**Background**

We supply motion units to machine builders, who fit them into assembly and handling machines. They need a compact guided pneumatic cylinder that pushes, presses or lifts a tool through a short stroke without letting it turn. It also serves as one axis of a pick-and-place unit. Builders expect to bolt it down, connect air and run it.

**Goals**

- Stroke 1 in (25.4 mm).
- Thrust 605 N at 80 psi (5.5 bar) and 1,890 N at 250 psi (17 bar); at least 500 N return force at 80 psi.
- Payload 30 kg when lifting, with thrust twice the load. Speed 200 mm/s.
- With 300 N sideways at the tool face, at full stroke, the face shifts no more than 0.1 mm from centre. Unloaded, it turns no more than 0.1° either way.
- Two million double strokes.
- Works cost below US$150 at 1,000 units a year.

**Constraints**

- Retracted, at most 210 mm long, 155 mm wide and 70 mm high, without air fittings. Mass at most 3.5 kg.
- Machine side: four 5/16 in socket screws put in from above, 60.3 mm across by 44.45 mm along the stroke, heads sunk.
- Tool side: four points on 76.2 × 38.1 mm. Some tools have clearance holes for 5/16-18 screws; others are tapped for 1/4 in screws.
- Filtered air through 1/8 NPT fittings. The builder supplies valves and throttles.
- Indoor factory air at 5 to 60 °C, with dust and occasional splashes. No routine oiling.
- Some builders add their own outside stops; leave at least 25 mm for them at full stroke.
- A worn unit must be repairable while it stays bolted to the machine.

# The design

**What the loads ask for**

1. **Bore: 38.1 mm.** Its area is 1,140 mm², so 0.552 MPa gives 629 N. That leaves 24 N for seal friction above the required 605 N. A 31.75 mm bore gives only 437 N. At 250 psi the air force is 1,965 N.

2. **Worst side load: full stroke.** The tool face then stands 57.15 mm ahead of the body. Lifting 30 kg takes 294 N, about half the rated thrust.

**Keeping the tool straight**

3. **Two guide shafts, 101.6 mm apart, with the cylinder between them.** A non-turning rod is simpler. But 0.025 mm of play to each side, acting 5.5 mm from the axis, lets it turn 0.26°. The same play at 50.8 mm gives 0.03°.

4. **Shafts of 19.00 mm in four plain sleeves.** The sleeves are 25.4 mm long, one at each end of each bore, with centres 76.2 mm apart.
   - Bending: 300 × 69.85² × 146.05 / (3 × 193,000 × 12,794) = 0.029 mm.
   - Play of 0.05 mm adds 0.053 mm at the tool face, for 0.08 mm in all.
   - Shafts of 5/8 in would give 0.11 mm and miss the target.

5. **Fibre-filled plastic sleeves instead of ball bushings.** Each front sleeve carries 288 N, or 288 / (19.05 × 25.4) = 0.6 MPa. Ball bushings run more freely, but they need hardened shafts and cost more. Their usual 31.75 mm housing would also leave only 0.6 mm of wall to the mounting holes. Plain sleeves can run on soft 303 stainless shafts and need no oiling, but their glass fibres may score the steel, so the life test must cover shaft wear.

6. **The rod floats a little more than the shafts.** Its bronze bushing has at least 0.12 mm of play. The shafts and the cylinder's pilot have 0.10 mm together, so the shafts should take the side load. Only 0.02 mm, or 0.01 mm to each side, is left for shaft bending and for the rod's errors of position and squareness, whose tolerances are still to be worked out.

**A cylinder that comes out through the back**

7. **A separate sealed cylinder.** Boring the block as the cylinder saves parts, but a scored bore then scraps the block. A separate cylinder can be leak-tested first and replaced later. Two million double strokes drag the seals about 100 km, so a worn cylinder must be expected. Tie rods are a second option. With 5 mm rods outside the 39.7 mm tube, their nuts need a bore of about 54 mm, which breaks into the mounting holes.

8. **Rolled joints.** The 304 tube has a 0.79 mm wall and is rolled into a groove in each aluminium cap. An O-ring seals each joint. Hoop stress at 17 bar is 1.7 × 19.05 / 0.79 = 41 MPa. The joints' hold against 1,965 N and the piston's blows isn't shown yet and needs a pull test and a fatigue test. Rolling needs no tie rods or screws, which serves the cost aim, but the seals inside can't be replaced.

9. **Held at the front only.** The front cap's nose passes through a 4.8 mm web and takes one 3/4-16 nut. The rear end stays free in a 50 mm pocket, so the cylinder can't pull the guides out of line.
   - The nose's neck is 16.9 mm outside and 14.3 mm inside, or 64 mm².
   - A nut torque of 25 N·m gives about 6,560 N. With the air force, (6,560 + 1,965) / 64 = 133 MPa, about half the yield strength of 6061-T6. That leaves out the blow of retracting and fatigue at the neck's corners, which must be worked out before release.

10. **A flat keys the port.** The front cap's flat lies 18.5 mm above the axis and enters a seat at 18.6 mm. This holds the port under the slot within about 1° and stops the cap from turning while its nut is tightened. The slot is 28.6 mm wide and open to the rear for the fitting and air line.

**The body and the moving plate**

11. **Block: 101.6 × 139.7 × 63.5 mm, 6061-T6.** The given screw pattern limits the pocket: at 50 mm it leaves 1 mm to the mounting holes. That wall holds no air pressure. Both sleeves of a shaft share one straight bore.

12. **Plate: 19.05 mm thick, 6061-T6.** A steel plate adds about 0.7 kg and takes the unit past 3.5 kg. The tool holes are tapped 5/16-18 and counterbored from behind, so 1/4 in screws can also pass through them. The shaft screws' heads sit below the tool face.

13. **Shaft tails.** They stand 54 mm behind the block when retracted and 28.6 mm at full stroke. That leaves room for a builder's collar.

14. **The piston stops on the caps.** I limit the blow to an estimated 0.13 J, still to be tested. With 1.3 kg of moving parts, that allows 5 kg at 200 mm/s or 30 kg at 90 mm/s. But 30 kg at 200 mm/s brings 31.3 × 0.2² / 2 = 0.63 J, so before release both plain caps must get built-in cushions, sized and tested for that blow and for the air force and the load's weight behind it. They add parts and cost, and perhaps length. The model still has the plain caps, without cushions.

**Making 1,000 a year**

- Block and plate: milled from bar and clear anodised. Cutting from bar avoids dies and moulds. The block's guide bores, cylinder pocket and nose hole share one set-up, as do the plate's shaft seats and rod thread.
- Caps, piston and seal retainer: turned from 6061-T6 bar. The front cap's flat and the rear cap's spanner flats are milled.
- Shafts and rod: 303 bar, ground centreless and threaded. The rod's flats are milled.
- Tube: drawn stock, sawn, faced and chamfered, then rolled after fitting.
- Bought: sleeves, bronze bushing, nitrile U-cups and O-rings, screws, nuts and labels.
- Ports: straight 1/8-27 NPSF threads, which accept 1/8 NPT fittings. There are no cables. The front air line leaves along the slot, and the rear one between the shaft tails.

**Assembly and replacement**

1. Press the bushing into the front cap, then fit the rod seal and its retainer. Put an O-ring on each cap.
2. Pass the greased rod through the front cap, stud first. Fit the front cup to the piston, screw the piston on with sealant and add the rear cup.
3. Fit the tube and rear cap, roll both joints and test for leaks.
4. Press the sleeves into the block. Insert the cylinder from the rear and tighten its nut through the front recess.
5. Run on the jam nut and plate. Push the shafts in from the rear and tighten their screws with the slide retracted, then pull the slide out, hold the rod by its flats and lock the jam nut.
6. To replace a cylinder, first lower or prop any lifted load, shut off the air and vent both ends, including air held by check valves. Then disconnect the air, take off the tool, remove the shaft screws and draw the shafts out rearward. Pull the rod out and loosen the jam nut. Hold the plate, which may have no room to turn above the machine's surface, and unscrew the rod by its flats. Take off the jam nut and the nose nut, then pull the cylinder out rearward. The block stays bolted down.

**Check against the brief**

- Stroke: met, 25.4 mm.
- Thrust: 629 and 1,965 N before friction; 605 and 1,890 N to be tested. If friction takes more than 24 or 75 N, the seals or the bore must change.
- Return force: 576 N before friction; to be tested against 500 N.
- Payload: 30 kg is half the rated thrust. The margin depends on the thrust test.
- Speed: 200 mm/s with 5 kg, to be tested. **Missed with 30 kg**, which is limited to 90 mm/s until the cushions are in, unless the builder adds outside stops that absorb the blow at both ends of the stroke.
- Side shift: met by calculation when new, 0.08 mm against 0.1 mm, at 0.05 mm of play. Above about 0.067 mm of play it fails, so the play must be checked at assembly and as the sleeves wear.
- Turning: met when new, 0.03° either way against 0.1°.
- Two million double strokes without routine oiling: to be tested. The shafts have no wipers, so dust is the main risk to the sleeves. If it wears them past 0.067 mm of play, the block must get shaft wipers.
- Size: met, 187.3 × 140.7 × 63.5 mm, including the badge, against 210 × 155 × 70 mm.
- Mass: 3.1 kg, estimated; to be weighed.
- Mounting pattern, tool pattern and air fittings: met, 60.3 × 44.45 mm with heads 7.9 mm high in counterbores 9.5 mm deep, 76.2 × 38.1 mm, and 1/8 NPT.
- 5 to 60 °C and splashes: to be tested, mainly for sleeve play.
- Room for outside stops: met, 28.6 mm against 25 mm.
- Repair on the machine: met for the cylinder, by fitting a new one. Changing worn sleeves there is to be tested.
- Cost: not costed; parts and assembly must be priced against US$150 before release. Plain sleeves, bar stock and rolled joints serve it.

The builder must guard the gap behind the plate, which closes from 38.1 to 12.7 mm. A lifted load also needs check valves, because the unit has no brake.

design.py (build123d, millimetres) builds the pieces and their assembly, and ends with product, the parts list, where each made piece names the folder of its shop programs. Its other words: bodies: what moves as one, the first standing still; joins: how the copies of a body hold; joints: a tree, each at 0 in the pose drawn; stops: copies that meet at the end of a range; order: each copy with the way it comes from, and how far; show: about six seconds of the product at work; stands: false if it is held, hung or bolted down; mounted: what a wall, door or bench holds; set: formed after fitting; carries: the load of its use; yearly: how many are made in a year; spec: the ratings, loads, sizes and flows of such a product; drives: what moves each axis; tools: tool points with their payload.

FILE: design.py
"""Guided pneumatic thruster: 1-1/2 in bore, 1 in stroke, plain bearings, retracted."""
from math import cos, radians, tan

from build123d import *


IN = 25.4
EDGE = 0.4  # broken edges
MOUTH = 0.2  # counterbore mouths and narrow shoulders
LEAD = 0.5  # lead-in of bores and spigots
DRILL_POINT = 140

# Threads: major diameter, pitch, drill
TOOL_THREAD = (5 / 16 * IN, IN / 18, 6.55)  # 5/16-18 UNC
SHAFT_THREAD = (3 / 8 * IN, IN / 16, 5 / 16 * IN)  # 3/8-16 UNC
ROD_THREAD = (7 / 16 * IN, IN / 20, 25 / 64 * IN)  # 7/16-20 UNF
STUD_THREAD = (3 / 8 * IN, IN / 24, 8.5)  # 3/8-24 UNF
NOSE_THREAD = (3 / 4 * IN, IN / 16, None)  # 3/4-16 UNF
PORT_THREAD = (10.05, IN / 27, 8.75)  # 1/8-27 NPSF, ASME B1.20.3: the straight port that seals on a 1/8 NPT fitting

# The axis
STROKE = 1 * IN
BORE = 1.5 * IN
GAP = 0.5 * IN  # plate to block, retracted
SHAFT_SPACING = 4 * IN

# Block
BLOCK_L, BLOCK_W, BLOCK_H = 4 * IN, 5.5 * IN, 2.5 * IN
RECESS_D, RECESS_DEPTH = 2.125 * IN, 9 / 16 * IN  # room for the lock nut and its socket
WEB = 3 / 16 * IN
POCKET_D = 50  # leaves a wall of 1 to the mounting holes
CAP_X = RECESS_DEPTH + WEB  # the front cap's shoulder
# A D-shaped seat in the pocket's floor takes the front cap's flat and keeps its port under the slot
KEY_D, KEY_DEPTH, KEY_CORNER, KEY_PLAY = 44, 0.25 * IN, 10.5, 0.1
POCKET_FLOOR = CAP_X + KEY_DEPTH
PILOT_HOLE = 0.752 * IN  # oversize reamer: it passes the 3/4-16 nose and centres its pilot
SLOT_W, SLOT_CENTRE = 1.125 * IN, 1.375 * IN
SLOT_DEPTH = 11.5  # opens the pocket and stays above the seat's flat
MOUNT_ALONG, MOUNT_ACROSS, MOUNT_FIRST = 1.75 * IN, 2.375 * IN, 29.5
MOUNT_CBORE = 0.5 * IN  # for 5/16 socket screws, ASME B18.3
MOUNT_D, MOUNT_CBORE_DEPTH = 21 / 64 * IN, 0.375 * IN

# Guide sleeves and shafts
SLEEVE_ID, SLEEVE_SEAT = 3 / 4 * IN, 7 / 8 * IN  # as pressed in
SLEEVE_L, SLEEVE_PRESS = 1 * IN, 0.05
SLEEVE_FREE_ID = SLEEVE_ID + SLEEVE_PRESS  # as sold: the plastic wall passes the whole press to its bore
SHAFT_PLAY = 0.05  # in the pressed sleeve
SHAFT_D = SLEEVE_ID - SHAFT_PLAY
SHAFT_TAIL = 2.125 * IN  # behind the block, retracted
SHAFT_SEAT = 0.125 * IN  # depth of its seat in the plate
SHAFT_L = SHAFT_SEAT + GAP + BLOCK_L + SHAFT_TAIL
SHAFT_CHAMFER = 0.8
SHAFT_TAP_DEPTH, SHAFT_DRILL_DEPTH = 23, 28

# Tooling plate
PLATE_T, PLATE_W, PLATE_H = 0.75 * IN, BLOCK_W, 2.25 * IN
PLATE_CORNER = 0.5
TOOL_ACROSS, TOOL_UP = 3 * IN, 1.5 * IN
TOOL_CBORE, TOOL_CBORE_DEPTH = 13 / 32 * IN, 0.25 * IN  # for 1/4 socket screws from behind
SCREW_CBORE, SCREW_CBORE_DEPTH = 5 / 8 * IN, 10
SCREW_HOLE = 13 / 32 * IN

# Screws, ASME B18.3, and jam nuts, ASME B18.2.2
SCREW_HEAD_D, SCREW_HEAD_H = 9 / 16 * IN, 3 / 8 * IN
SCREW_L = 1 * IN
SCREW_KEY, SCREW_KEY_DEPTH = 5 / 16 * IN, 5
LOCK_NUT_AF, LOCK_NUT_H = 1.125 * IN, 27 / 64 * IN
JAM_NUT_AF, JAM_NUT_H = 11 / 16 * IN, 0.25 * IN

# Tube and its rolled joints
TUBE_WALL = IN / 32
TUBE_D = BORE + 2 * TUBE_WALL
TUBE_LEAD, TUBE_LEAD_W = 1.5, 0.5  # 18 degrees; the mouth is 0.4 wider than the free cups and O-rings
TUBE_LAND = TUBE_WALL - TUBE_LEAD_W
JOINT_W = 3  # the cap's groove
JOINT_DEPTH, JOINT_WALL = 0.9, 0.57  # the wall thins as it is rolled in
NOTCH = 1.0  # left by the roller that turns the cap's lip over
LIP_CREST, LIP_DROP = 0.5, 0.1  # the lip covers the tube's lead-in
SHANK_L, SHANK_PRESS = 6, 0.03  # beyond the groove
SHANK_LEAD, SHANK_LEAD_ANGLE = 1.2, 20
ORING_ID, ORING_CORD = 35, 1.5
ORING_GROOVE_D, ORING_GROOVE_W, ORING_LAND = 35.7, 2.1, 1.5
SPIGOT_L = JOINT_W + SHANK_L
ORING_AT = JOINT_W + ORING_LAND + ORING_GROOVE_W / 2

# Piston and its cups
PISTON_L, PISTON_D = 0.75 * IN, BORE - 0.3
CUP_SECTION, CUP_LIP = 5 / 32 * IN, 0.3  # a lip is free by so much more than it sits
CUP_GROOVE_D, CUP_GROOVE_W, PISTON_LAND = BORE - 2 * CUP_SECTION, 4.6, 2.2
GREASE_W, GREASE_DEPTH = 2, 0.8
ROD_SEAT = 3.5  # the rod's pilot in the piston
TUBE_L = 2 * SPIGOT_L + PISTON_L + STROKE

# Front cap
FRONT_BODY_L, CAP_CHAMFER = 25, 0.8
NOSE_L, NOSE_PILOT_L, NOSE_D = 17, 2.5, NOSE_THREAD[0]
NOSE_RELIEF_D, NOSE_RELIEF_W, NOSE_RELIEF_R, NOSE_CHAMFER = 16.9, 3, 1, 1.1
ROD_BORE, BUSH_SEAT, BUSH_L = 7 / 16 * IN, 9 / 16 * IN, 0.75 * IN
BUSH_PRESS, BUSH_CLOSE = 0.05, 0.04  # and the most that this closes the bushing's bore
NOSE_LIP, ROD_CLEAR = 1.5, 12  # the bushing stops on this lip
SEAL_SECTION, SEAL_ROOM = IN / 8, 4
SEAL_SEAT = ROD_BORE + 2 * SEAL_SECTION
RETAINER_SEAT, RETAINER_T, RETAINER_PRESS = 19.5, 2.5, 0.07
CHAMBER_D = 21  # air room in both caps
PORT_AT = SLOT_CENTRE - CAP_X  # the side port lies in the middle of the slot's round end
PORT_FLAT, PORT_FLAT_L = 18.5, 22  # its flat, from the axis and from the shoulder
KEY_FLAT = PORT_FLAT + KEY_PLAY
BUSH_AT = -NOSE_L + NOSE_LIP
SEAL_AT = BUSH_AT + BUSH_L
RETAINER_AT = SEAL_AT + SEAL_ROOM

# Rear cap
REAR_BODY_L = 8
REAR_AF, REAR_FLAT_L, REAR_CHAMBER_L = 1.375 * IN, 5, 7

# Piston rod
ROD_D = ROD_BORE - 0.04  # suits the 7/16-20 thread, the rod seal and the piston's seat
ROD_PLAY = 0.12  # in the pressed bushing; more than the shafts' and the pilot's together, so the shafts take the side load
BUSH_FREE_ID = ROD_D + ROD_PLAY + BUSH_CLOSE  # as bought
ROD_LEAD, ROD_LEAD_ANGLE = 1.2, 15  # at the stud's shoulder; it starts inside the rod seal's free lip
ROD_SHOULDER_D = ROD_D - 2 * ROD_LEAD * tan(radians(ROD_LEAD_ANGLE))
ROD_IN_PLATE, ROD_THREAD_L, ROD_CHAMFER = 0.5 * IN, 21, 0.9
ROD_AF, ROD_FLAT_AT, ROD_FLAT_L = 3 / 8 * IN, 22, 5
STUD_L, STUD_RELIEF_D, STUD_RELIEF_W, STUD_CHAMFER = 15, 8.1, 2.2, 0.7

# Blank badge and labels
BADGE_D, BADGE_T, BADGE_RIM, BADGE_X, LABEL_Z = 7 / 8 * IN, 1, 3, 34, 1.125 * IN
LABEL_L, LABEL_H, LABEL_X, FILM = 1.125 * IN, 0.5 * IN, 60, 0.1
WRAP_L, WRAP_X = 7 / 8 * IN, 66
WRAP_ANGLE = 90

# Stations along the axis, from the block's front face
AXIS_Z = BLOCK_H / 2
TOOL_X = -GAP - PLATE_T
TUBE_X = CAP_X + FRONT_BODY_L
REAR_CAP_X = TUBE_X + TUBE_L
PISTON_X = TUBE_X + SPIGOT_L + STROKE
ROD_X = -GAP - ROD_IN_PLATE
ROD_L = PISTON_X + ROD_SEAT - ROD_X  # to the stud's shoulder

SHAFT_YS = (-SHAFT_SPACING / 2, SHAFT_SPACING / 2)
MOUNT_HOLES = [(MOUNT_FIRST + i * MOUNT_ALONG, s * MOUNT_ACROSS / 2) for i in (0, 1) for s in (-1, 1)]
TOOL_HOLES = [(s * TOOL_ACROSS / 2, t * TOOL_UP / 2) for t in (-1, 1) for s in (-1, 1)]
CUP_GROOVES = (PISTON_LAND, PISTON_L - PISTON_LAND - CUP_GROOVE_W)

UP = (Align.CENTER, Align.CENTER, Align.MIN)
DOWN = (Align.CENTER, Align.CENTER, Align.MAX)


def half_section(points):
    """The (radius, z) outline of a round piece, to revolve about Z."""
    with BuildSketch(Plane.XZ) as section:
        with BuildLine():
            Polyline(*points, close=True)
        make_face()
    return section.sketch


def chamfered_hole(diameter, depth, lead):
    """A flat-bottomed hole with a 45 degree lead-in, at each of the current locations."""
    Hole(diameter / 2, depth)
    Cone(diameter / 2, diameter / 2 + lead, lead, align=DOWN, mode=Mode.SUBTRACT)


def keyed_seat(plane):
    """The D-shaped outline that clocks the cylinder, flat up."""
    with BuildSketch(plane) as outline:
        Circle(KEY_D / 2)
        with Locations((0, KEY_FLAT)):
            Rectangle(KEY_D, KEY_D, align=(Align.CENTER, Align.MIN), mode=Mode.SUBTRACT)
        fillet(outline.edges().filter_by(GeomType.LINE).vertices(), KEY_CORNER)
    return outline.sketch


def make_block():
    """Origin: the middle of the front face; the bores run along X."""
    front = Plane((0, 0, 0), x_dir=(0, -1, 0), z_dir=(-1, 0, 0))
    rear = Plane.YZ.offset(BLOCK_L)
    top = Plane.XY.offset(BLOCK_H / 2)
    bottom = Plane((0, 0, -BLOCK_H / 2), x_dir=(1, 0, 0), z_dir=(0, 0, -1))
    with BuildPart() as block:
        Box(BLOCK_L, BLOCK_W, BLOCK_H, align=(Align.MIN, Align.CENTER, Align.CENTER))
        corners = block.edges().filter_by(Axis.Z)
        # Slot to the front port, open to the rear
        with BuildSketch(top):
            with Locations((BLOCK_L, 0)):
                SlotCenterToCenter(2 * (BLOCK_L - SLOT_CENTRE), SLOT_W)
        extrude(amount=-SLOT_DEPTH, mode=Mode.SUBTRACT)
        levels = block.edges().group_by(Axis.Z)
        chamfer(levels[0] + levels[-1] + corners, EDGE)
        # Cylinder pocket, keyed seat, web and nut recess
        with Locations(rear):
            chamfered_hole(POCKET_D, BLOCK_L - POCKET_FLOOR, LEAD)
        extrude(keyed_seat(Plane.YZ.offset(CAP_X)), amount=KEY_DEPTH, mode=Mode.SUBTRACT)
        floor = block.faces().filter_by(Axis.X).filter_by_position(Axis.X, POCKET_FLOOR - LEAD, POCKET_FLOOR + LEAD)[0]
        chamfer(floor.inner_wires().edges(), LEAD)
        with Locations(Plane.YZ.offset(CAP_X)):
            chamfered_hole(PILOT_HOLE, WEB, LEAD)
        with Locations(front):
            chamfered_hole(RECESS_D, RECESS_DEPTH, LEAD)
        # Each pair of sleeves shares one reamed bore; the pressing mandrel stops on the block's face
        with Locations(front, rear):
            with Locations(*[(y, 0) for y in SHAFT_YS]):
                chamfered_hole(SLEEVE_SEAT, BLOCK_L, LEAD)
        # Mounting holes
        with Locations(top):
            with Locations(*MOUNT_HOLES):
                chamfered_hole(MOUNT_CBORE, MOUNT_CBORE_DEPTH, MOUTH)
        with Locations(bottom):
            with Locations(*MOUNT_HOLES):
                chamfered_hole(MOUNT_D, BLOCK_H, EDGE)
    return block.part


def make_tooling_plate():
    """Origin: the middle of the tool face; the back is at z = PLATE_T, the width along X."""
    face = Plane((0, 0, 0), x_dir=(1, 0, 0), z_dir=(0, 0, -1))
    back = Plane.XY.offset(PLATE_T)
    shafts = [(y, 0) for y in SHAFT_YS]
    with BuildPart() as plate:
        Box(PLATE_W, PLATE_H, PLATE_T, align=UP)
        chamfer(plate.edges().filter_by(Axis.Z), PLATE_CORNER)
        levels = plate.edges().group_by(Axis.Z)
        chamfer(levels[0] + levels[-1], EDGE)
        with Locations(face, back):
            chamfered_hole(ROD_THREAD[0], PLATE_T, MOUTH)
        with Locations(face):
            with Locations(*TOOL_HOLES):
                chamfered_hole(TOOL_THREAD[0], PLATE_T, EDGE)
            with Locations(*shafts):
                CounterBoreHole(SCREW_HOLE / 2, SCREW_CBORE / 2, SCREW_CBORE_DEPTH, PLATE_T)
                chamfered_hole(SCREW_CBORE, SCREW_CBORE_DEPTH, MOUTH)
        with Locations(back):
            with Locations(*TOOL_HOLES):
                chamfered_hole(TOOL_CBORE, TOOL_CBORE_DEPTH, EDGE)
            with Locations(*shafts):
                chamfered_hole(SLEEVE_ID, SHAFT_SEAT, LEAD)
    return plate.part


def make_guide_shaft():
    """Origin: the tapped end."""
    major, _, drill = SHAFT_THREAD
    point = drill / 2 / tan(radians(DRILL_POINT / 2))
    with BuildPart() as shaft:
        Cylinder(SHAFT_D / 2, SHAFT_L, align=UP)
        chamfer(shaft.edges().filter_by(GeomType.CIRCLE), SHAFT_CHAMFER)
        revolve(half_section([
            (0, 0), (major / 2 + EDGE, 0), (major / 2, EDGE), (major / 2, SHAFT_TAP_DEPTH),
            (drill / 2, SHAFT_TAP_DEPTH), (drill / 2, SHAFT_DRILL_DEPTH), (0, SHAFT_DRILL_DEPTH + point),
        ]), Axis.Z, mode=Mode.SUBTRACT)
    return shaft.part


def make_tube(rolled=True):
    """Origin: the front end. Both ends are rolled into the caps' grooves after fitting."""
    floor = BORE / 2 - JOINT_DEPTH
    with BuildPart() as tube:
        if rolled:
            outside = [(floor + TUBE_LAND, 0), (floor + JOINT_WALL, TUBE_LEAD), (floor + JOINT_WALL, JOINT_W - JOINT_WALL),
                       (TUBE_D / 2 - JOINT_WALL / 2, JOINT_W - JOINT_WALL), (TUBE_D / 2, JOINT_W - JOINT_WALL / 2)]
            end = [(BORE / 2, JOINT_W), (floor, JOINT_W), (floor, 0), *outside]
            revolve(half_section(end + [(r, TUBE_L - z) for r, z in reversed(end)]), Axis.Z)
        else:
            Cylinder(TUBE_D / 2, TUBE_L, align=UP)
            Hole(BORE / 2)
            with Locations(Plane.XY.offset(TUBE_L), Plane.YX):
                Cone(BORE / 2, BORE / 2 + TUBE_LEAD_W, TUBE_LEAD, align=DOWN, mode=Mode.SUBTRACT)
    return tube.part


def spigot_outline(shoulder, rolled):
    """A cap from its rim to its inner face: lip, rolling groove, shank, O-ring groove and lead-in."""
    rim, shank, floor = TUBE_D / 2, (BORE + SHANK_PRESS) / 2, BORE / 2 - JOINT_DEPTH
    near, far = ORING_AT - ORING_GROOVE_W / 2, ORING_AT + ORING_GROOVE_W / 2
    lip = [(rim, -NOTCH), (rim - NOTCH, -NOTCH), (rim - LIP_DROP, LIP_CREST),
           (floor + JOINT_WALL, TUBE_LEAD), (floor + TUBE_LAND, 0)] if rolled else [(rim, 0)]
    points = [*lip, (floor, 0), (floor, JOINT_W), (shank, JOINT_W),
              (shank, near), (ORING_GROOVE_D / 2, near), (ORING_GROOVE_D / 2, far), (shank, far),
              (shank, SPIGOT_L - SHANK_LEAD), (shank - SHANK_LEAD * tan(radians(SHANK_LEAD_ANGLE)), SPIGOT_L)]
    return [(r, shoulder + z) for r, z in points]


def front_cap_bore():
    """From the inner face to the nose: air room, retainer seat, seal seat, bushing seat, lip."""
    points, end = [], FRONT_BODY_L + SPIGOT_L
    for d, floor in ((CHAMBER_D, RETAINER_AT + RETAINER_T + EDGE), (RETAINER_SEAT, RETAINER_AT),
                     (SEAL_SEAT, SEAL_AT), (BUSH_SEAT, BUSH_AT)):
        points += [(d / 2 + EDGE, end), (d / 2, end - EDGE), (d / 2, floor)]
        end = floor
    return points + [(ROD_CLEAR / 2, BUSH_AT), (ROD_CLEAR / 2, -NOSE_L)]


def make_front_cap(rolled=True):
    """Origin: the shoulder that bears on the block's web; the port looks along -X."""
    nose, relief = NOSE_D / 2, NOSE_PILOT_L + NOSE_RELIEF_W
    with BuildPart() as cap:
        revolve(half_section([
            (nose - NOSE_CHAMFER, -NOSE_L), (nose, -NOSE_L + NOSE_CHAMFER), (nose, -relief),
            (NOSE_RELIEF_D / 2, -relief), (NOSE_RELIEF_D / 2, -NOSE_PILOT_L),
            (nose, -NOSE_PILOT_L), (nose, 0),
            (TUBE_D / 2 - CAP_CHAMFER, 0), (TUBE_D / 2, CAP_CHAMFER),
            *spigot_outline(FRONT_BODY_L, rolled), *front_cap_bore(),
        ]), Axis.Z)
        # The neck carries the blow of retracting: its relief has round corners
        rings = cap.edges().filter_by(GeomType.CIRCLE)
        fillet(rings.filter_by(lambda ring: abs(2 * ring.radius - NOSE_RELIEF_D) < 0.01), NOSE_RELIEF_R)
        with Locations(Plane((0, 0, -NOSE_L), z_dir=(0, 0, -1))):
            chamfered_hole(ROD_CLEAR, NOSE_LIP, EDGE)
        # The flat that keys the cap in the block, and the port for a 1/8 NPT fitting
        with Locations((-PORT_FLAT, 0, 0)):
            Box(TUBE_D, TUBE_D, PORT_FLAT_L, align=(Align.MAX, Align.CENTER, Align.MIN), mode=Mode.SUBTRACT)
        with Locations(Plane((-PORT_FLAT, 0, PORT_AT), z_dir=(-1, 0, 0))):
            chamfered_hole(PORT_THREAD[0], PORT_FLAT, EDGE)
    return cap.part


def make_rear_cap(rolled=True):
    """Origin: the shoulder at the tube's end; the shank points along +Z."""
    port, floor = PORT_THREAD[0] / 2, SPIGOT_L - REAR_CHAMBER_L
    with BuildPart() as cap:
        revolve(half_section([
            (TUBE_D / 2 - CAP_CHAMFER, -REAR_BODY_L), (TUBE_D / 2, -REAR_BODY_L + CAP_CHAMFER),
            *spigot_outline(0, rolled),
            (CHAMBER_D / 2 + EDGE, SPIGOT_L), (CHAMBER_D / 2, SPIGOT_L - EDGE), (CHAMBER_D / 2, floor),
            (port, floor), (port, -REAR_BODY_L + EDGE), (port + EDGE, -REAR_BODY_L),  # port for a 1/8 NPT fitting
        ]), Axis.Z)
        # Spanner flats
        with BuildSketch(Plane.XY.offset(-REAR_BODY_L)):
            with GridLocations(0, REAR_AF + TUBE_D, 1, 2):
                Rectangle(TUBE_D, TUBE_D)
        extrude(amount=REAR_FLAT_L, mode=Mode.SUBTRACT)
    return cap.part


def make_piston():
    """Origin: the face toward the rod."""
    with BuildPart() as piston:
        Cylinder(PISTON_D / 2, PISTON_L, align=UP)
        chamfer(piston.edges().filter_by(GeomType.CIRCLE), LEAD)
        with BuildSketch(Plane.XZ):
            with Locations(*[(CUP_GROOVE_D / 2, z) for z in CUP_GROOVES]):
                Rectangle(CUP_SECTION, CUP_GROOVE_W, align=Align.MIN)
            with Locations((PISTON_D / 2, PISTON_L / 2)):
                Rectangle(2 * GREASE_DEPTH, GREASE_W)
        revolve(axis=Axis.Z, mode=Mode.SUBTRACT)
        Hole(STUD_THREAD[0] / 2)
        with Locations(Plane((0, 0, 0), z_dir=(0, 0, -1))):
            chamfered_hole(ROD_BORE, ROD_SEAT, EDGE)
    return piston.part


def make_piston_rod():
    """Origin: the end that is screwed into the plate."""
    rod, stud, end = ROD_D / 2, STUD_THREAD[0] / 2, ROD_L + STUD_L
    with BuildPart() as part:
        revolve(half_section([
            (0, 0), (rod - ROD_CHAMFER, 0), (rod, ROD_CHAMFER), (rod, ROD_L - ROD_LEAD), (ROD_SHOULDER_D / 2, ROD_L),
            (STUD_RELIEF_D / 2, ROD_L), (STUD_RELIEF_D / 2, ROD_L + STUD_RELIEF_W), (stud, ROD_L + STUD_RELIEF_W),
            (stud, end - STUD_CHAMFER), (stud - STUD_CHAMFER, end), (0, end),
        ]), Axis.Z)
        # Spanner flats
        with BuildSketch(Plane.XY.offset(ROD_FLAT_AT)):
            with GridLocations(0, ROD_AF + ROD_D, 1, 2):
                Rectangle(ROD_D, ROD_D)
        extrude(amount=ROD_FLAT_L, mode=Mode.SUBTRACT)
    return part.part


def sleeve(bore, outside, length, lead):
    with BuildPart() as part:
        Cylinder(outside / 2, length, align=UP)
        chamfer(part.edges().filter_by(GeomType.CIRCLE).sort_by(Axis.Z)[0], lead)
        Hole(bore / 2)
    return part.part


def make_seal_retainer():
    """Origin: the chamfered face, which goes in first."""
    return sleeve(ROD_CLEAR, RETAINER_SEAT + RETAINER_PRESS, RETAINER_T, EDGE)


def plain_bearing(bore, outside, length):
    """Drawn free, as sold, with a lead-in at both mouths."""
    with BuildPart() as bearing:
        add(sleeve(bore, outside, length, LEAD))
        chamfer(bearing.edges().filter_by(GeomType.CIRCLE).sort_by(SortBy.RADIUS)[:2], EDGE)
    return bearing.part


def make_guide_sleeve():
    return plain_bearing(SLEEVE_FREE_ID, SLEEVE_SEAT + SLEEVE_PRESS, SLEEVE_L)


def make_rod_bushing():
    return plain_bearing(BUSH_FREE_ID, BUSH_SEAT + BUSH_PRESS, BUSH_L)


def u_cup(bore, section):
    """Heel on z = 0; the lips open toward +Z and are drawn free."""
    inner, outer, lip, heel = bore / 2, bore / 2 + section, section / 4, section * 0.4
    with BuildPart() as cup:
        revolve(half_section([
            (inner, 0), (outer, 0), (outer, heel), (outer + CUP_LIP, section - CUP_LIP), (outer, section),
            (outer + CUP_LIP - lip, section), (outer - lip * 1.5, heel), (inner + lip * 1.5, heel),
            (inner - CUP_LIP + lip, section), (inner, section), (inner - CUP_LIP, section - CUP_LIP), (inner, heel),
        ]), Axis.Z)
    return cup.part


def make_piston_cup():
    return u_cup(CUP_GROOVE_D, CUP_SECTION)


def make_rod_seal():
    return u_cup(ROD_BORE, SEAL_SECTION)


def make_cap_o_ring():
    """Drawn stretched onto the floor of its groove."""
    with BuildPart() as ring:
        Torus((ORING_GROOVE_D + ORING_CORD) / 2, ORING_CORD / 2)
    return ring.part


def jam_nut(thread, across_flats, height):
    corner = across_flats / 2 / cos(radians(30))
    drop = (corner - across_flats / 2) * tan(radians(30))
    with BuildPart() as nut:
        with BuildSketch():
            RegularPolygon(corner, 6)
        extrude(amount=height)
        revolve(half_section([
            (thread / 2, 0), (across_flats / 2 - EDGE, 0), (corner + EDGE, drop + EDGE), (corner + EDGE, height - drop - EDGE),
            (across_flats / 2 - EDGE, height), (thread / 2, height),
        ]), Axis.Z, mode=Mode.INTERSECT)
    return nut.part


def make_lock_nut():
    return jam_nut(NOSE_THREAD[0], LOCK_NUT_AF, LOCK_NUT_H)


def make_jam_nut():
    return jam_nut(ROD_THREAD[0], JAM_NUT_AF, JAM_NUT_H)


def make_shaft_screw():
    """Origin: under the head; the shank points along -Z."""
    with BuildPart() as screw:
        Cylinder(SCREW_HEAD_D / 2, SCREW_HEAD_H, align=UP)
        Cylinder(SHAFT_THREAD[0] / 2, SCREW_L, align=DOWN)
        rims = screw.edges().filter_by(GeomType.CIRCLE).sort_by(Axis.Z)
        chamfer([rims[0], rims[-1]], SHAFT_CHAMFER)
        with BuildSketch(Plane.XY.offset(SCREW_HEAD_H)):
            RegularPolygon(SCREW_KEY / 2, 6, major_radius=False)
        extrude(amount=-SCREW_KEY_DEPTH, mode=Mode.SUBTRACT)
    return screw.part


def make_badge():
    with BuildPart() as badge:
        with BuildSketch(Plane.XZ):
            with BuildLine():
                Polyline((BADGE_D / 2, FILM), (BADGE_D / 2, 0), (0, 0), (0, BADGE_T), (BADGE_D / 2 - BADGE_RIM, BADGE_T))
                TangentArc((BADGE_D / 2 - BADGE_RIM, BADGE_T), (BADGE_D / 2, FILM), tangent=(1, 0))
            make_face()
        revolve(axis=Axis.Z)
    return badge.part


def make_data_label():
    with BuildPart() as label:
        with BuildSketch():
            RectangleRounded(LABEL_L, LABEL_H, 1)
        extrude(amount=FILM)
    return label.part


def make_cylinder_label():
    with BuildPart() as label:
        with BuildSketch(Plane.XZ.rotated((0, 0, 180 - WRAP_ANGLE / 2))):
            with Locations((TUBE_D / 2, 0)):
                Rectangle(FILM, WRAP_L, align=Align.MIN)
        revolve(axis=Axis.Z, revolution_arc=WRAP_ANGLE)
    return label.part


def rearward(x, y=0):
    """At station x, the piece's +Z toward the rear and its -X up."""
    return Location((x, y, AXIS_Z), (0, 90, 0))


def forward(x, y=0):
    """At station x, the piece's +Z toward the plate."""
    return Location((x, y, AXIS_Z), (0, -90, 0))


def on_side(x):
    return Location((x, -BLOCK_W / 2, LABEL_Z), (90, 0, 0))


if __name__ == "__main__":
    shaft, screw, guide = make_guide_shaft(), make_shaft_screw(), make_guide_sleeve()
    cup, o_ring = make_piston_cup(), make_cap_o_ring()
    assembly = Compound(children=[
        Location((0, 0, AXIS_Z)) * make_block(),  # Block-1
        *[forward(SLEEVE_L, y) * guide for y in SHAFT_YS],  # Guide sleeve
        *[rearward(BLOCK_L - SLEEVE_L, y) * guide for y in SHAFT_YS],  # Guide sleeve
        rearward(CAP_X) * make_front_cap(),  # Front cap-1
        rearward(CAP_X + BUSH_AT) * make_rod_bushing(),  # Rod bushing-1
        rearward(CAP_X + SEAL_AT) * make_rod_seal(),  # Rod seal-1
        rearward(CAP_X + RETAINER_AT) * make_seal_retainer(),  # Seal retainer-1
        rearward(TUBE_X) * make_tube(),  # Tube-1
        forward(REAR_CAP_X) * make_rear_cap(),  # Rear cap-1
        rearward(TUBE_X + ORING_AT) * o_ring,  # Cap O-ring-1
        rearward(REAR_CAP_X - ORING_AT) * o_ring,  # Cap O-ring-2
        forward(RECESS_DEPTH) * make_lock_nut(),  # Lock nut-1
        rearward(PISTON_X) * make_piston(),  # Piston-1
        forward(PISTON_X + CUP_GROOVES[0] + CUP_GROOVE_W) * cup,  # Piston cup-1
        rearward(PISTON_X + CUP_GROOVES[1]) * cup,  # Piston cup-2
        rearward(ROD_X) * make_piston_rod(),  # Piston rod-1
        rearward(-GAP) * make_jam_nut(),  # Jam nut-1
        Location((TOOL_X, 0, AXIS_Z), (0, 90, 90)) * make_tooling_plate(),  # Tooling plate-1
        *[rearward(-GAP - SHAFT_SEAT, y) * shaft for y in SHAFT_YS],  # Guide shaft
        *[forward(TOOL_X + SCREW_CBORE_DEPTH, y) * screw for y in SHAFT_YS],  # Shaft screw
        on_side(BADGE_X) * make_badge(),  # Badge-1
        on_side(LABEL_X) * make_data_label(),  # Data label-1
        rearward(WRAP_X) * make_cylinder_label(),  # Cylinder label-1
    ])


def thread(size, male, start, end):
    """A thread on a piece's Z axis, or between two points."""
    start, end = (p if isinstance(p, list) else [0, 0, p] for p in (start, end))
    return {"male": male, "d": size[0], "pitch": size[1], "from": start, "to": end}


ALUMINIUM = "aluminium 6061-T6"
FRONT, REAR = [-1, 0, 0], [1, 0, 0]
THRUST, PEAK_THRUST, RATED_BAR, PAYLOAD_KG = 605, 1890, 17, 30  # N at 80 and at 250 psi
TOOL_POINT = [TOOL_X, 0, AXIS_Z]

product = {
    "name": "Guided pneumatic linear thruster, 1-1/2 in bore, 1 in stroke",
    "yearly": 1000,
    "pieces": {
        "Block": {"folder": "block", "material": ALUMINIUM, "finish": "anodised aluminium"},
        "Tooling plate": {"folder": "tooling_plate", "material": ALUMINIUM, "finish": "anodised aluminium",
                          "threads": [thread(ROD_THREAD, False, 0, PLATE_T),
                                      *[thread(TOOL_THREAD, False, [x, y, 0], [x, y, PLATE_T - TOOL_CBORE_DEPTH]) for x, y in TOOL_HOLES]]},
        "Guide shaft": {"folder": "guide_shaft", "material": "stainless steel 303", "finish": "polished stainless steel"},
        # The tube is drawn quarter-hard, with a finished bore
        "Tube": {"folder": "tube", "material": "stainless steel 304", "finish": "stainless steel", "set": True},
        "Front cap": {"folder": "front_cap", "material": ALUMINIUM, "finish": "aluminium", "set": True,
                      "threads": [thread(NOSE_THREAD, True, -NOSE_L, -NOSE_PILOT_L - NOSE_RELIEF_W),
                                  thread(PORT_THREAD, False, [-PORT_FLAT, 0, PORT_AT], [-CHAMBER_D / 2, 0, PORT_AT])]},
        "Rear cap": {"folder": "rear_cap", "material": ALUMINIUM, "finish": "aluminium", "set": True,
                     "threads": [thread(PORT_THREAD, False, -REAR_BODY_L, SPIGOT_L - REAR_CHAMBER_L)]},
        "Piston": {"folder": "piston", "material": ALUMINIUM, "finish": "aluminium",
                   "threads": [thread(STUD_THREAD, False, ROD_SEAT, PISTON_L)]},
        "Piston rod": {"folder": "piston_rod", "material": "stainless steel 303", "finish": "polished stainless steel",
                       "threads": [thread(ROD_THREAD, True, 0, ROD_THREAD_L),
                                   thread(STUD_THREAD, True, ROD_L + STUD_RELIEF_W, ROD_L + STUD_L)]},
        "Seal retainer": {"folder": "seal_retainer", "material": ALUMINIUM, "finish": "aluminium"},
        "Guide sleeve": {"bought": "plain sleeve bushing 3/4 x 7/8 x 1 in, fibre-filled plastic, bore 0.752 in before pressing",
                         "material": "PA6-GF30", "finish": "black plastic", "grams": 4},
        "Rod bushing": {"bought": "oil-filled sintered bronze bushing 7/16 x 9/16 x 3/4 in, bore 0.442 in before pressing",
                        "material": "sintered bronze", "finish": "bronze", "grams": 8},
        "Piston cup": {"bought": "U-cup seal 1-3/16 x 1-1/2 x 5/32 in, NBR", "material": "rubber NBR", "finish": "black rubber", "grams": 1.6},
        "Rod seal": {"bought": "U-cup seal 7/16 x 11/16 x 1/8 in, NBR", "material": "rubber NBR", "finish": "black rubber", "grams": 0.4},
        "Cap O-ring": {"bought": f"O-ring {ORING_ID} x {ORING_CORD}, NBR 70", "material": "rubber NBR", "finish": "black rubber", "grams": 0.3},
        "Lock nut": {"bought": "hex jam nut 3/4-16 UNF, ASME B18.2.2", "material": "steel", "finish": "zinc steel", "grams": 35,
                     "threads": [thread(NOSE_THREAD, False, 0, LOCK_NUT_H)]},
        "Jam nut": {"bought": "hex jam nut 7/16-20 UNF, ASME B18.2.2", "material": "steel", "finish": "zinc steel", "grams": 8,
                    "threads": [thread(ROD_THREAD, False, 0, JAM_NUT_H)]},
        "Shaft screw": {"bought": "socket head cap screw 3/8-16 UNC x 1 in, ASME B18.3", "material": "stainless steel 304",
                        "finish": "stainless steel", "grams": 22, "threads": [thread(SHAFT_THREAD, True, 0, -SCREW_L)]},
        "Badge": {"bought": "self-adhesive domed label, 7/8 in round", "material": "PVC", "finish": "#2a66b8 plastic", "grams": 0.4},
        "Data label": {"bought": "self-adhesive label 1-1/8 x 1/2 in", "material": "PET", "finish": "#c4c4c2 plastic", "grams": 0.05},
        "Cylinder label": {"bought": "self-adhesive label 7/8 x 1-1/4 in", "material": "PET", "finish": "#2a66b8 plastic", "grams": 0.1},
    },
    "bodies": {
        "block": ["Block-1"],
        "slide": ["Tooling plate-1", "Guide shaft-1", "Guide shaft-2", "Shaft screw-1", "Shaft screw-2",
                  "Piston rod-1", "Jam nut-1", "Piston-1", "Piston cup-1", "Piston cup-2"],
    },
    "joins": [
        *[[f"Guide sleeve-{n}", "Block-1", "press"] for n in (1, 2, 3, 4)],
        ["Rod bushing-1", "Front cap-1", "press"],
        ["Seal retainer-1", "Front cap-1", "press"],
        # The tube's ends are rolled into the grooves, and the caps' lips over them; the O-rings seal
        ["Tube-1", "Front cap-1", "crimp"],
        ["Tube-1", "Rear cap-1", "crimp"],
        ["Piston rod-1", "Piston-1", "glue"],  # anaerobic sealant locks and seals the stud
        *[[f"Shaft screw-{n}", f"Guide shaft-{n}", "glue"] for n in (1, 2)],  # removable thread locker, 20 N m
        # The standard mounting nut engages half a diameter, which is stronger than the hollow nose
        ["Lock nut-1", "Front cap-1", "glue"],  # removable thread locker, 25 N m
        ["Badge-1", "Block-1", "glue"],
        ["Data label-1", "Block-1", "glue"],
        ["Cylinder label-1", "Tube-1", "glue"],
    ],
    "joints": [{"name": "stroke", "type": "slide", "on": "block", "moves": "slide", "at": [0, 0, AXIS_Z], "axis": FRONT, "range": [0, STROKE]}],
    # The caps stop 0.13 J: 200 mm/s with 5 kg on the plate, 90 mm/s with 30 kg; the machine's throttles set the speed.
    "stops": [{"joint": "stroke", "at": 0, "between": ["Piston-1", "Rear cap-1"]},
              {"joint": "stroke", "at": STROKE, "between": ["Piston-1", "Front cap-1"]}],
    # Supply: air only, 5.5 bar in use and 17 bar at most, from the machine's 5/2 valve and dump valve.
    # The rear port extends, the front port retracts. There is no cable, board, brake or sensor.
    # A lifted load needs the machine's check valves against an air dump; the machine guards the gap that closes behind the plate.
    # The forces are those of extending; the rod leaves 575 N and 1,800 N for retracting
    "drives": [{"joint": "stroke", "by": ["Tube-1", "Piston-1"], "rated": THRUST, "peak": PEAK_THRUST, "speed": 200, "brake": False}],
    "tools": [{"on": "Tooling plate-1", "at": TOOL_POINT, "payload_kg": PAYLOAD_KG}],  # half the thrust, for lifting
    "order": [
        {"group": "head", "steps": [
            {"put": ["Front cap-1"]},
            {"put": ["Rod bushing-1"], "from": REAR, "travel": 55},
            {"put": ["Rod seal-1"], "from": REAR, "travel": 35},
            {"put": ["Seal retainer-1"], "from": REAR, "travel": 30},
            {"put": ["Cap O-ring-1"], "from": REAR, "travel": 10},
        ]},
        {"group": "tail", "steps": [
            {"put": ["Rear cap-1"]},
            {"put": ["Cap O-ring-2"], "from": FRONT, "travel": 10},
        ]},
        {"group": "piston", "steps": [
            {"put": ["Piston-1"]},
            {"put": ["Piston cup-1"], "from": FRONT, "travel": 10},
        ]},
        {"group": "cylinder", "steps": [
            {"put": ["@head"]},
            # Stud first, from the seal's heel: the stud is smaller than the lip, and the plate's thread and the flats stay outside
            {"put": ["Piston rod-1"], "from": FRONT, "travel": 100},
            {"put": ["@piston"], "from": REAR, "travel": 25},  # a collet turns it by its rear lands against the rod's flats
            {"put": ["Piston cup-2"], "from": REAR, "travel": 10},
            {"put": ["Tube-1"], "from": REAR, "travel": 60},  # greased; its lead-in closes the cups and the O-ring
            {"put": ["@tail"], "from": REAR, "travel": 15},
            {"put": ["Cylinder label-1"], "from": [0, 0, 1], "travel": 15},
        ]},
        {"put": ["Block-1"]},
        {"put": ["Guide sleeve-1", "Guide sleeve-2"], "from": FRONT, "travel": 30},
        {"put": ["Guide sleeve-3", "Guide sleeve-4"], "from": REAR, "travel": 30},
        {"put": ["@cylinder"], "from": REAR, "travel": 135},  # the cap's flat enters the keyed seat, which holds it against the nut
        {"put": ["Lock nut-1"], "from": FRONT, "travel": 45},
        {"put": ["Jam nut-1"], "from": FRONT, "travel": 25},
        {"put": ["Tooling plate-1"], "from": FRONT, "travel": 20},
        {"put": ["Guide shaft-1", "Guide shaft-2"], "from": REAR, "travel": 125},
        {"put": ["Shaft screw-1", "Shaft screw-2"], "from": FRONT, "travel": 40},  # tightened retracted, then the jam nut
        {"put": ["Badge-1", "Data label-1"], "from": [0, -1, 0], "travel": 15},
    ],
    "show": [
        {"move": {"stroke": STROKE}, "seconds": 1.2}, {"move": {"stroke": STROKE}, "seconds": 0.6},
        {"move": {"stroke": 0}, "seconds": 1.2}, {"move": {"stroke": 0}, "seconds": 0.6},
        {"move": {"stroke": STROKE}, "seconds": 0.6}, {"move": {"stroke": 0}, "seconds": 0.6},
        {"move": {"stroke": STROKE}, "seconds": 0.6}, {"move": {"stroke": 0}, "seconds": 0.6},
    ],
    "carries": [{"on": ["Tooling plate-1"], "newtons": PAYLOAD_KG * 10}],
    "stands": False,
    "mounted": ["Block-1"],
    "spec": {
        "size": [BLOCK_L + SHAFT_TAIL - TOOL_X, None, BLOCK_H],
        "grams": 3100,
        "mates": [["Front cap-1", "1/8 NPT"], ["Rear cap-1", "1/8 NPT"], ["Tooling plate-1", "5/16-18"]],
        "loads": [{"in": "Tube-1", "bar": RATED_BAR},
                  {"on": "Tooling plate-1", "newtons": PEAK_THRUST, "way": REAR, "at": TOOL_POINT}],
        "flows": [
            {"of": "air", "bar": RATED_BAR, "in": [REAR_CAP_X + REAR_BODY_L - 1, 0, AXIS_Z],
             "out": [REAR_CAP_X - SPIGOT_L + 1, 0, AXIS_Z], "bore": 6},
            {"of": "air", "bar": RATED_BAR, "in": [CAP_X + PORT_AT, 0, AXIS_Z + PORT_FLAT - 1],
             "out": [PISTON_X - STROKE / 2, 0, AXIS_Z + BORE / 3], "bore": 6},
        ],
    },
}
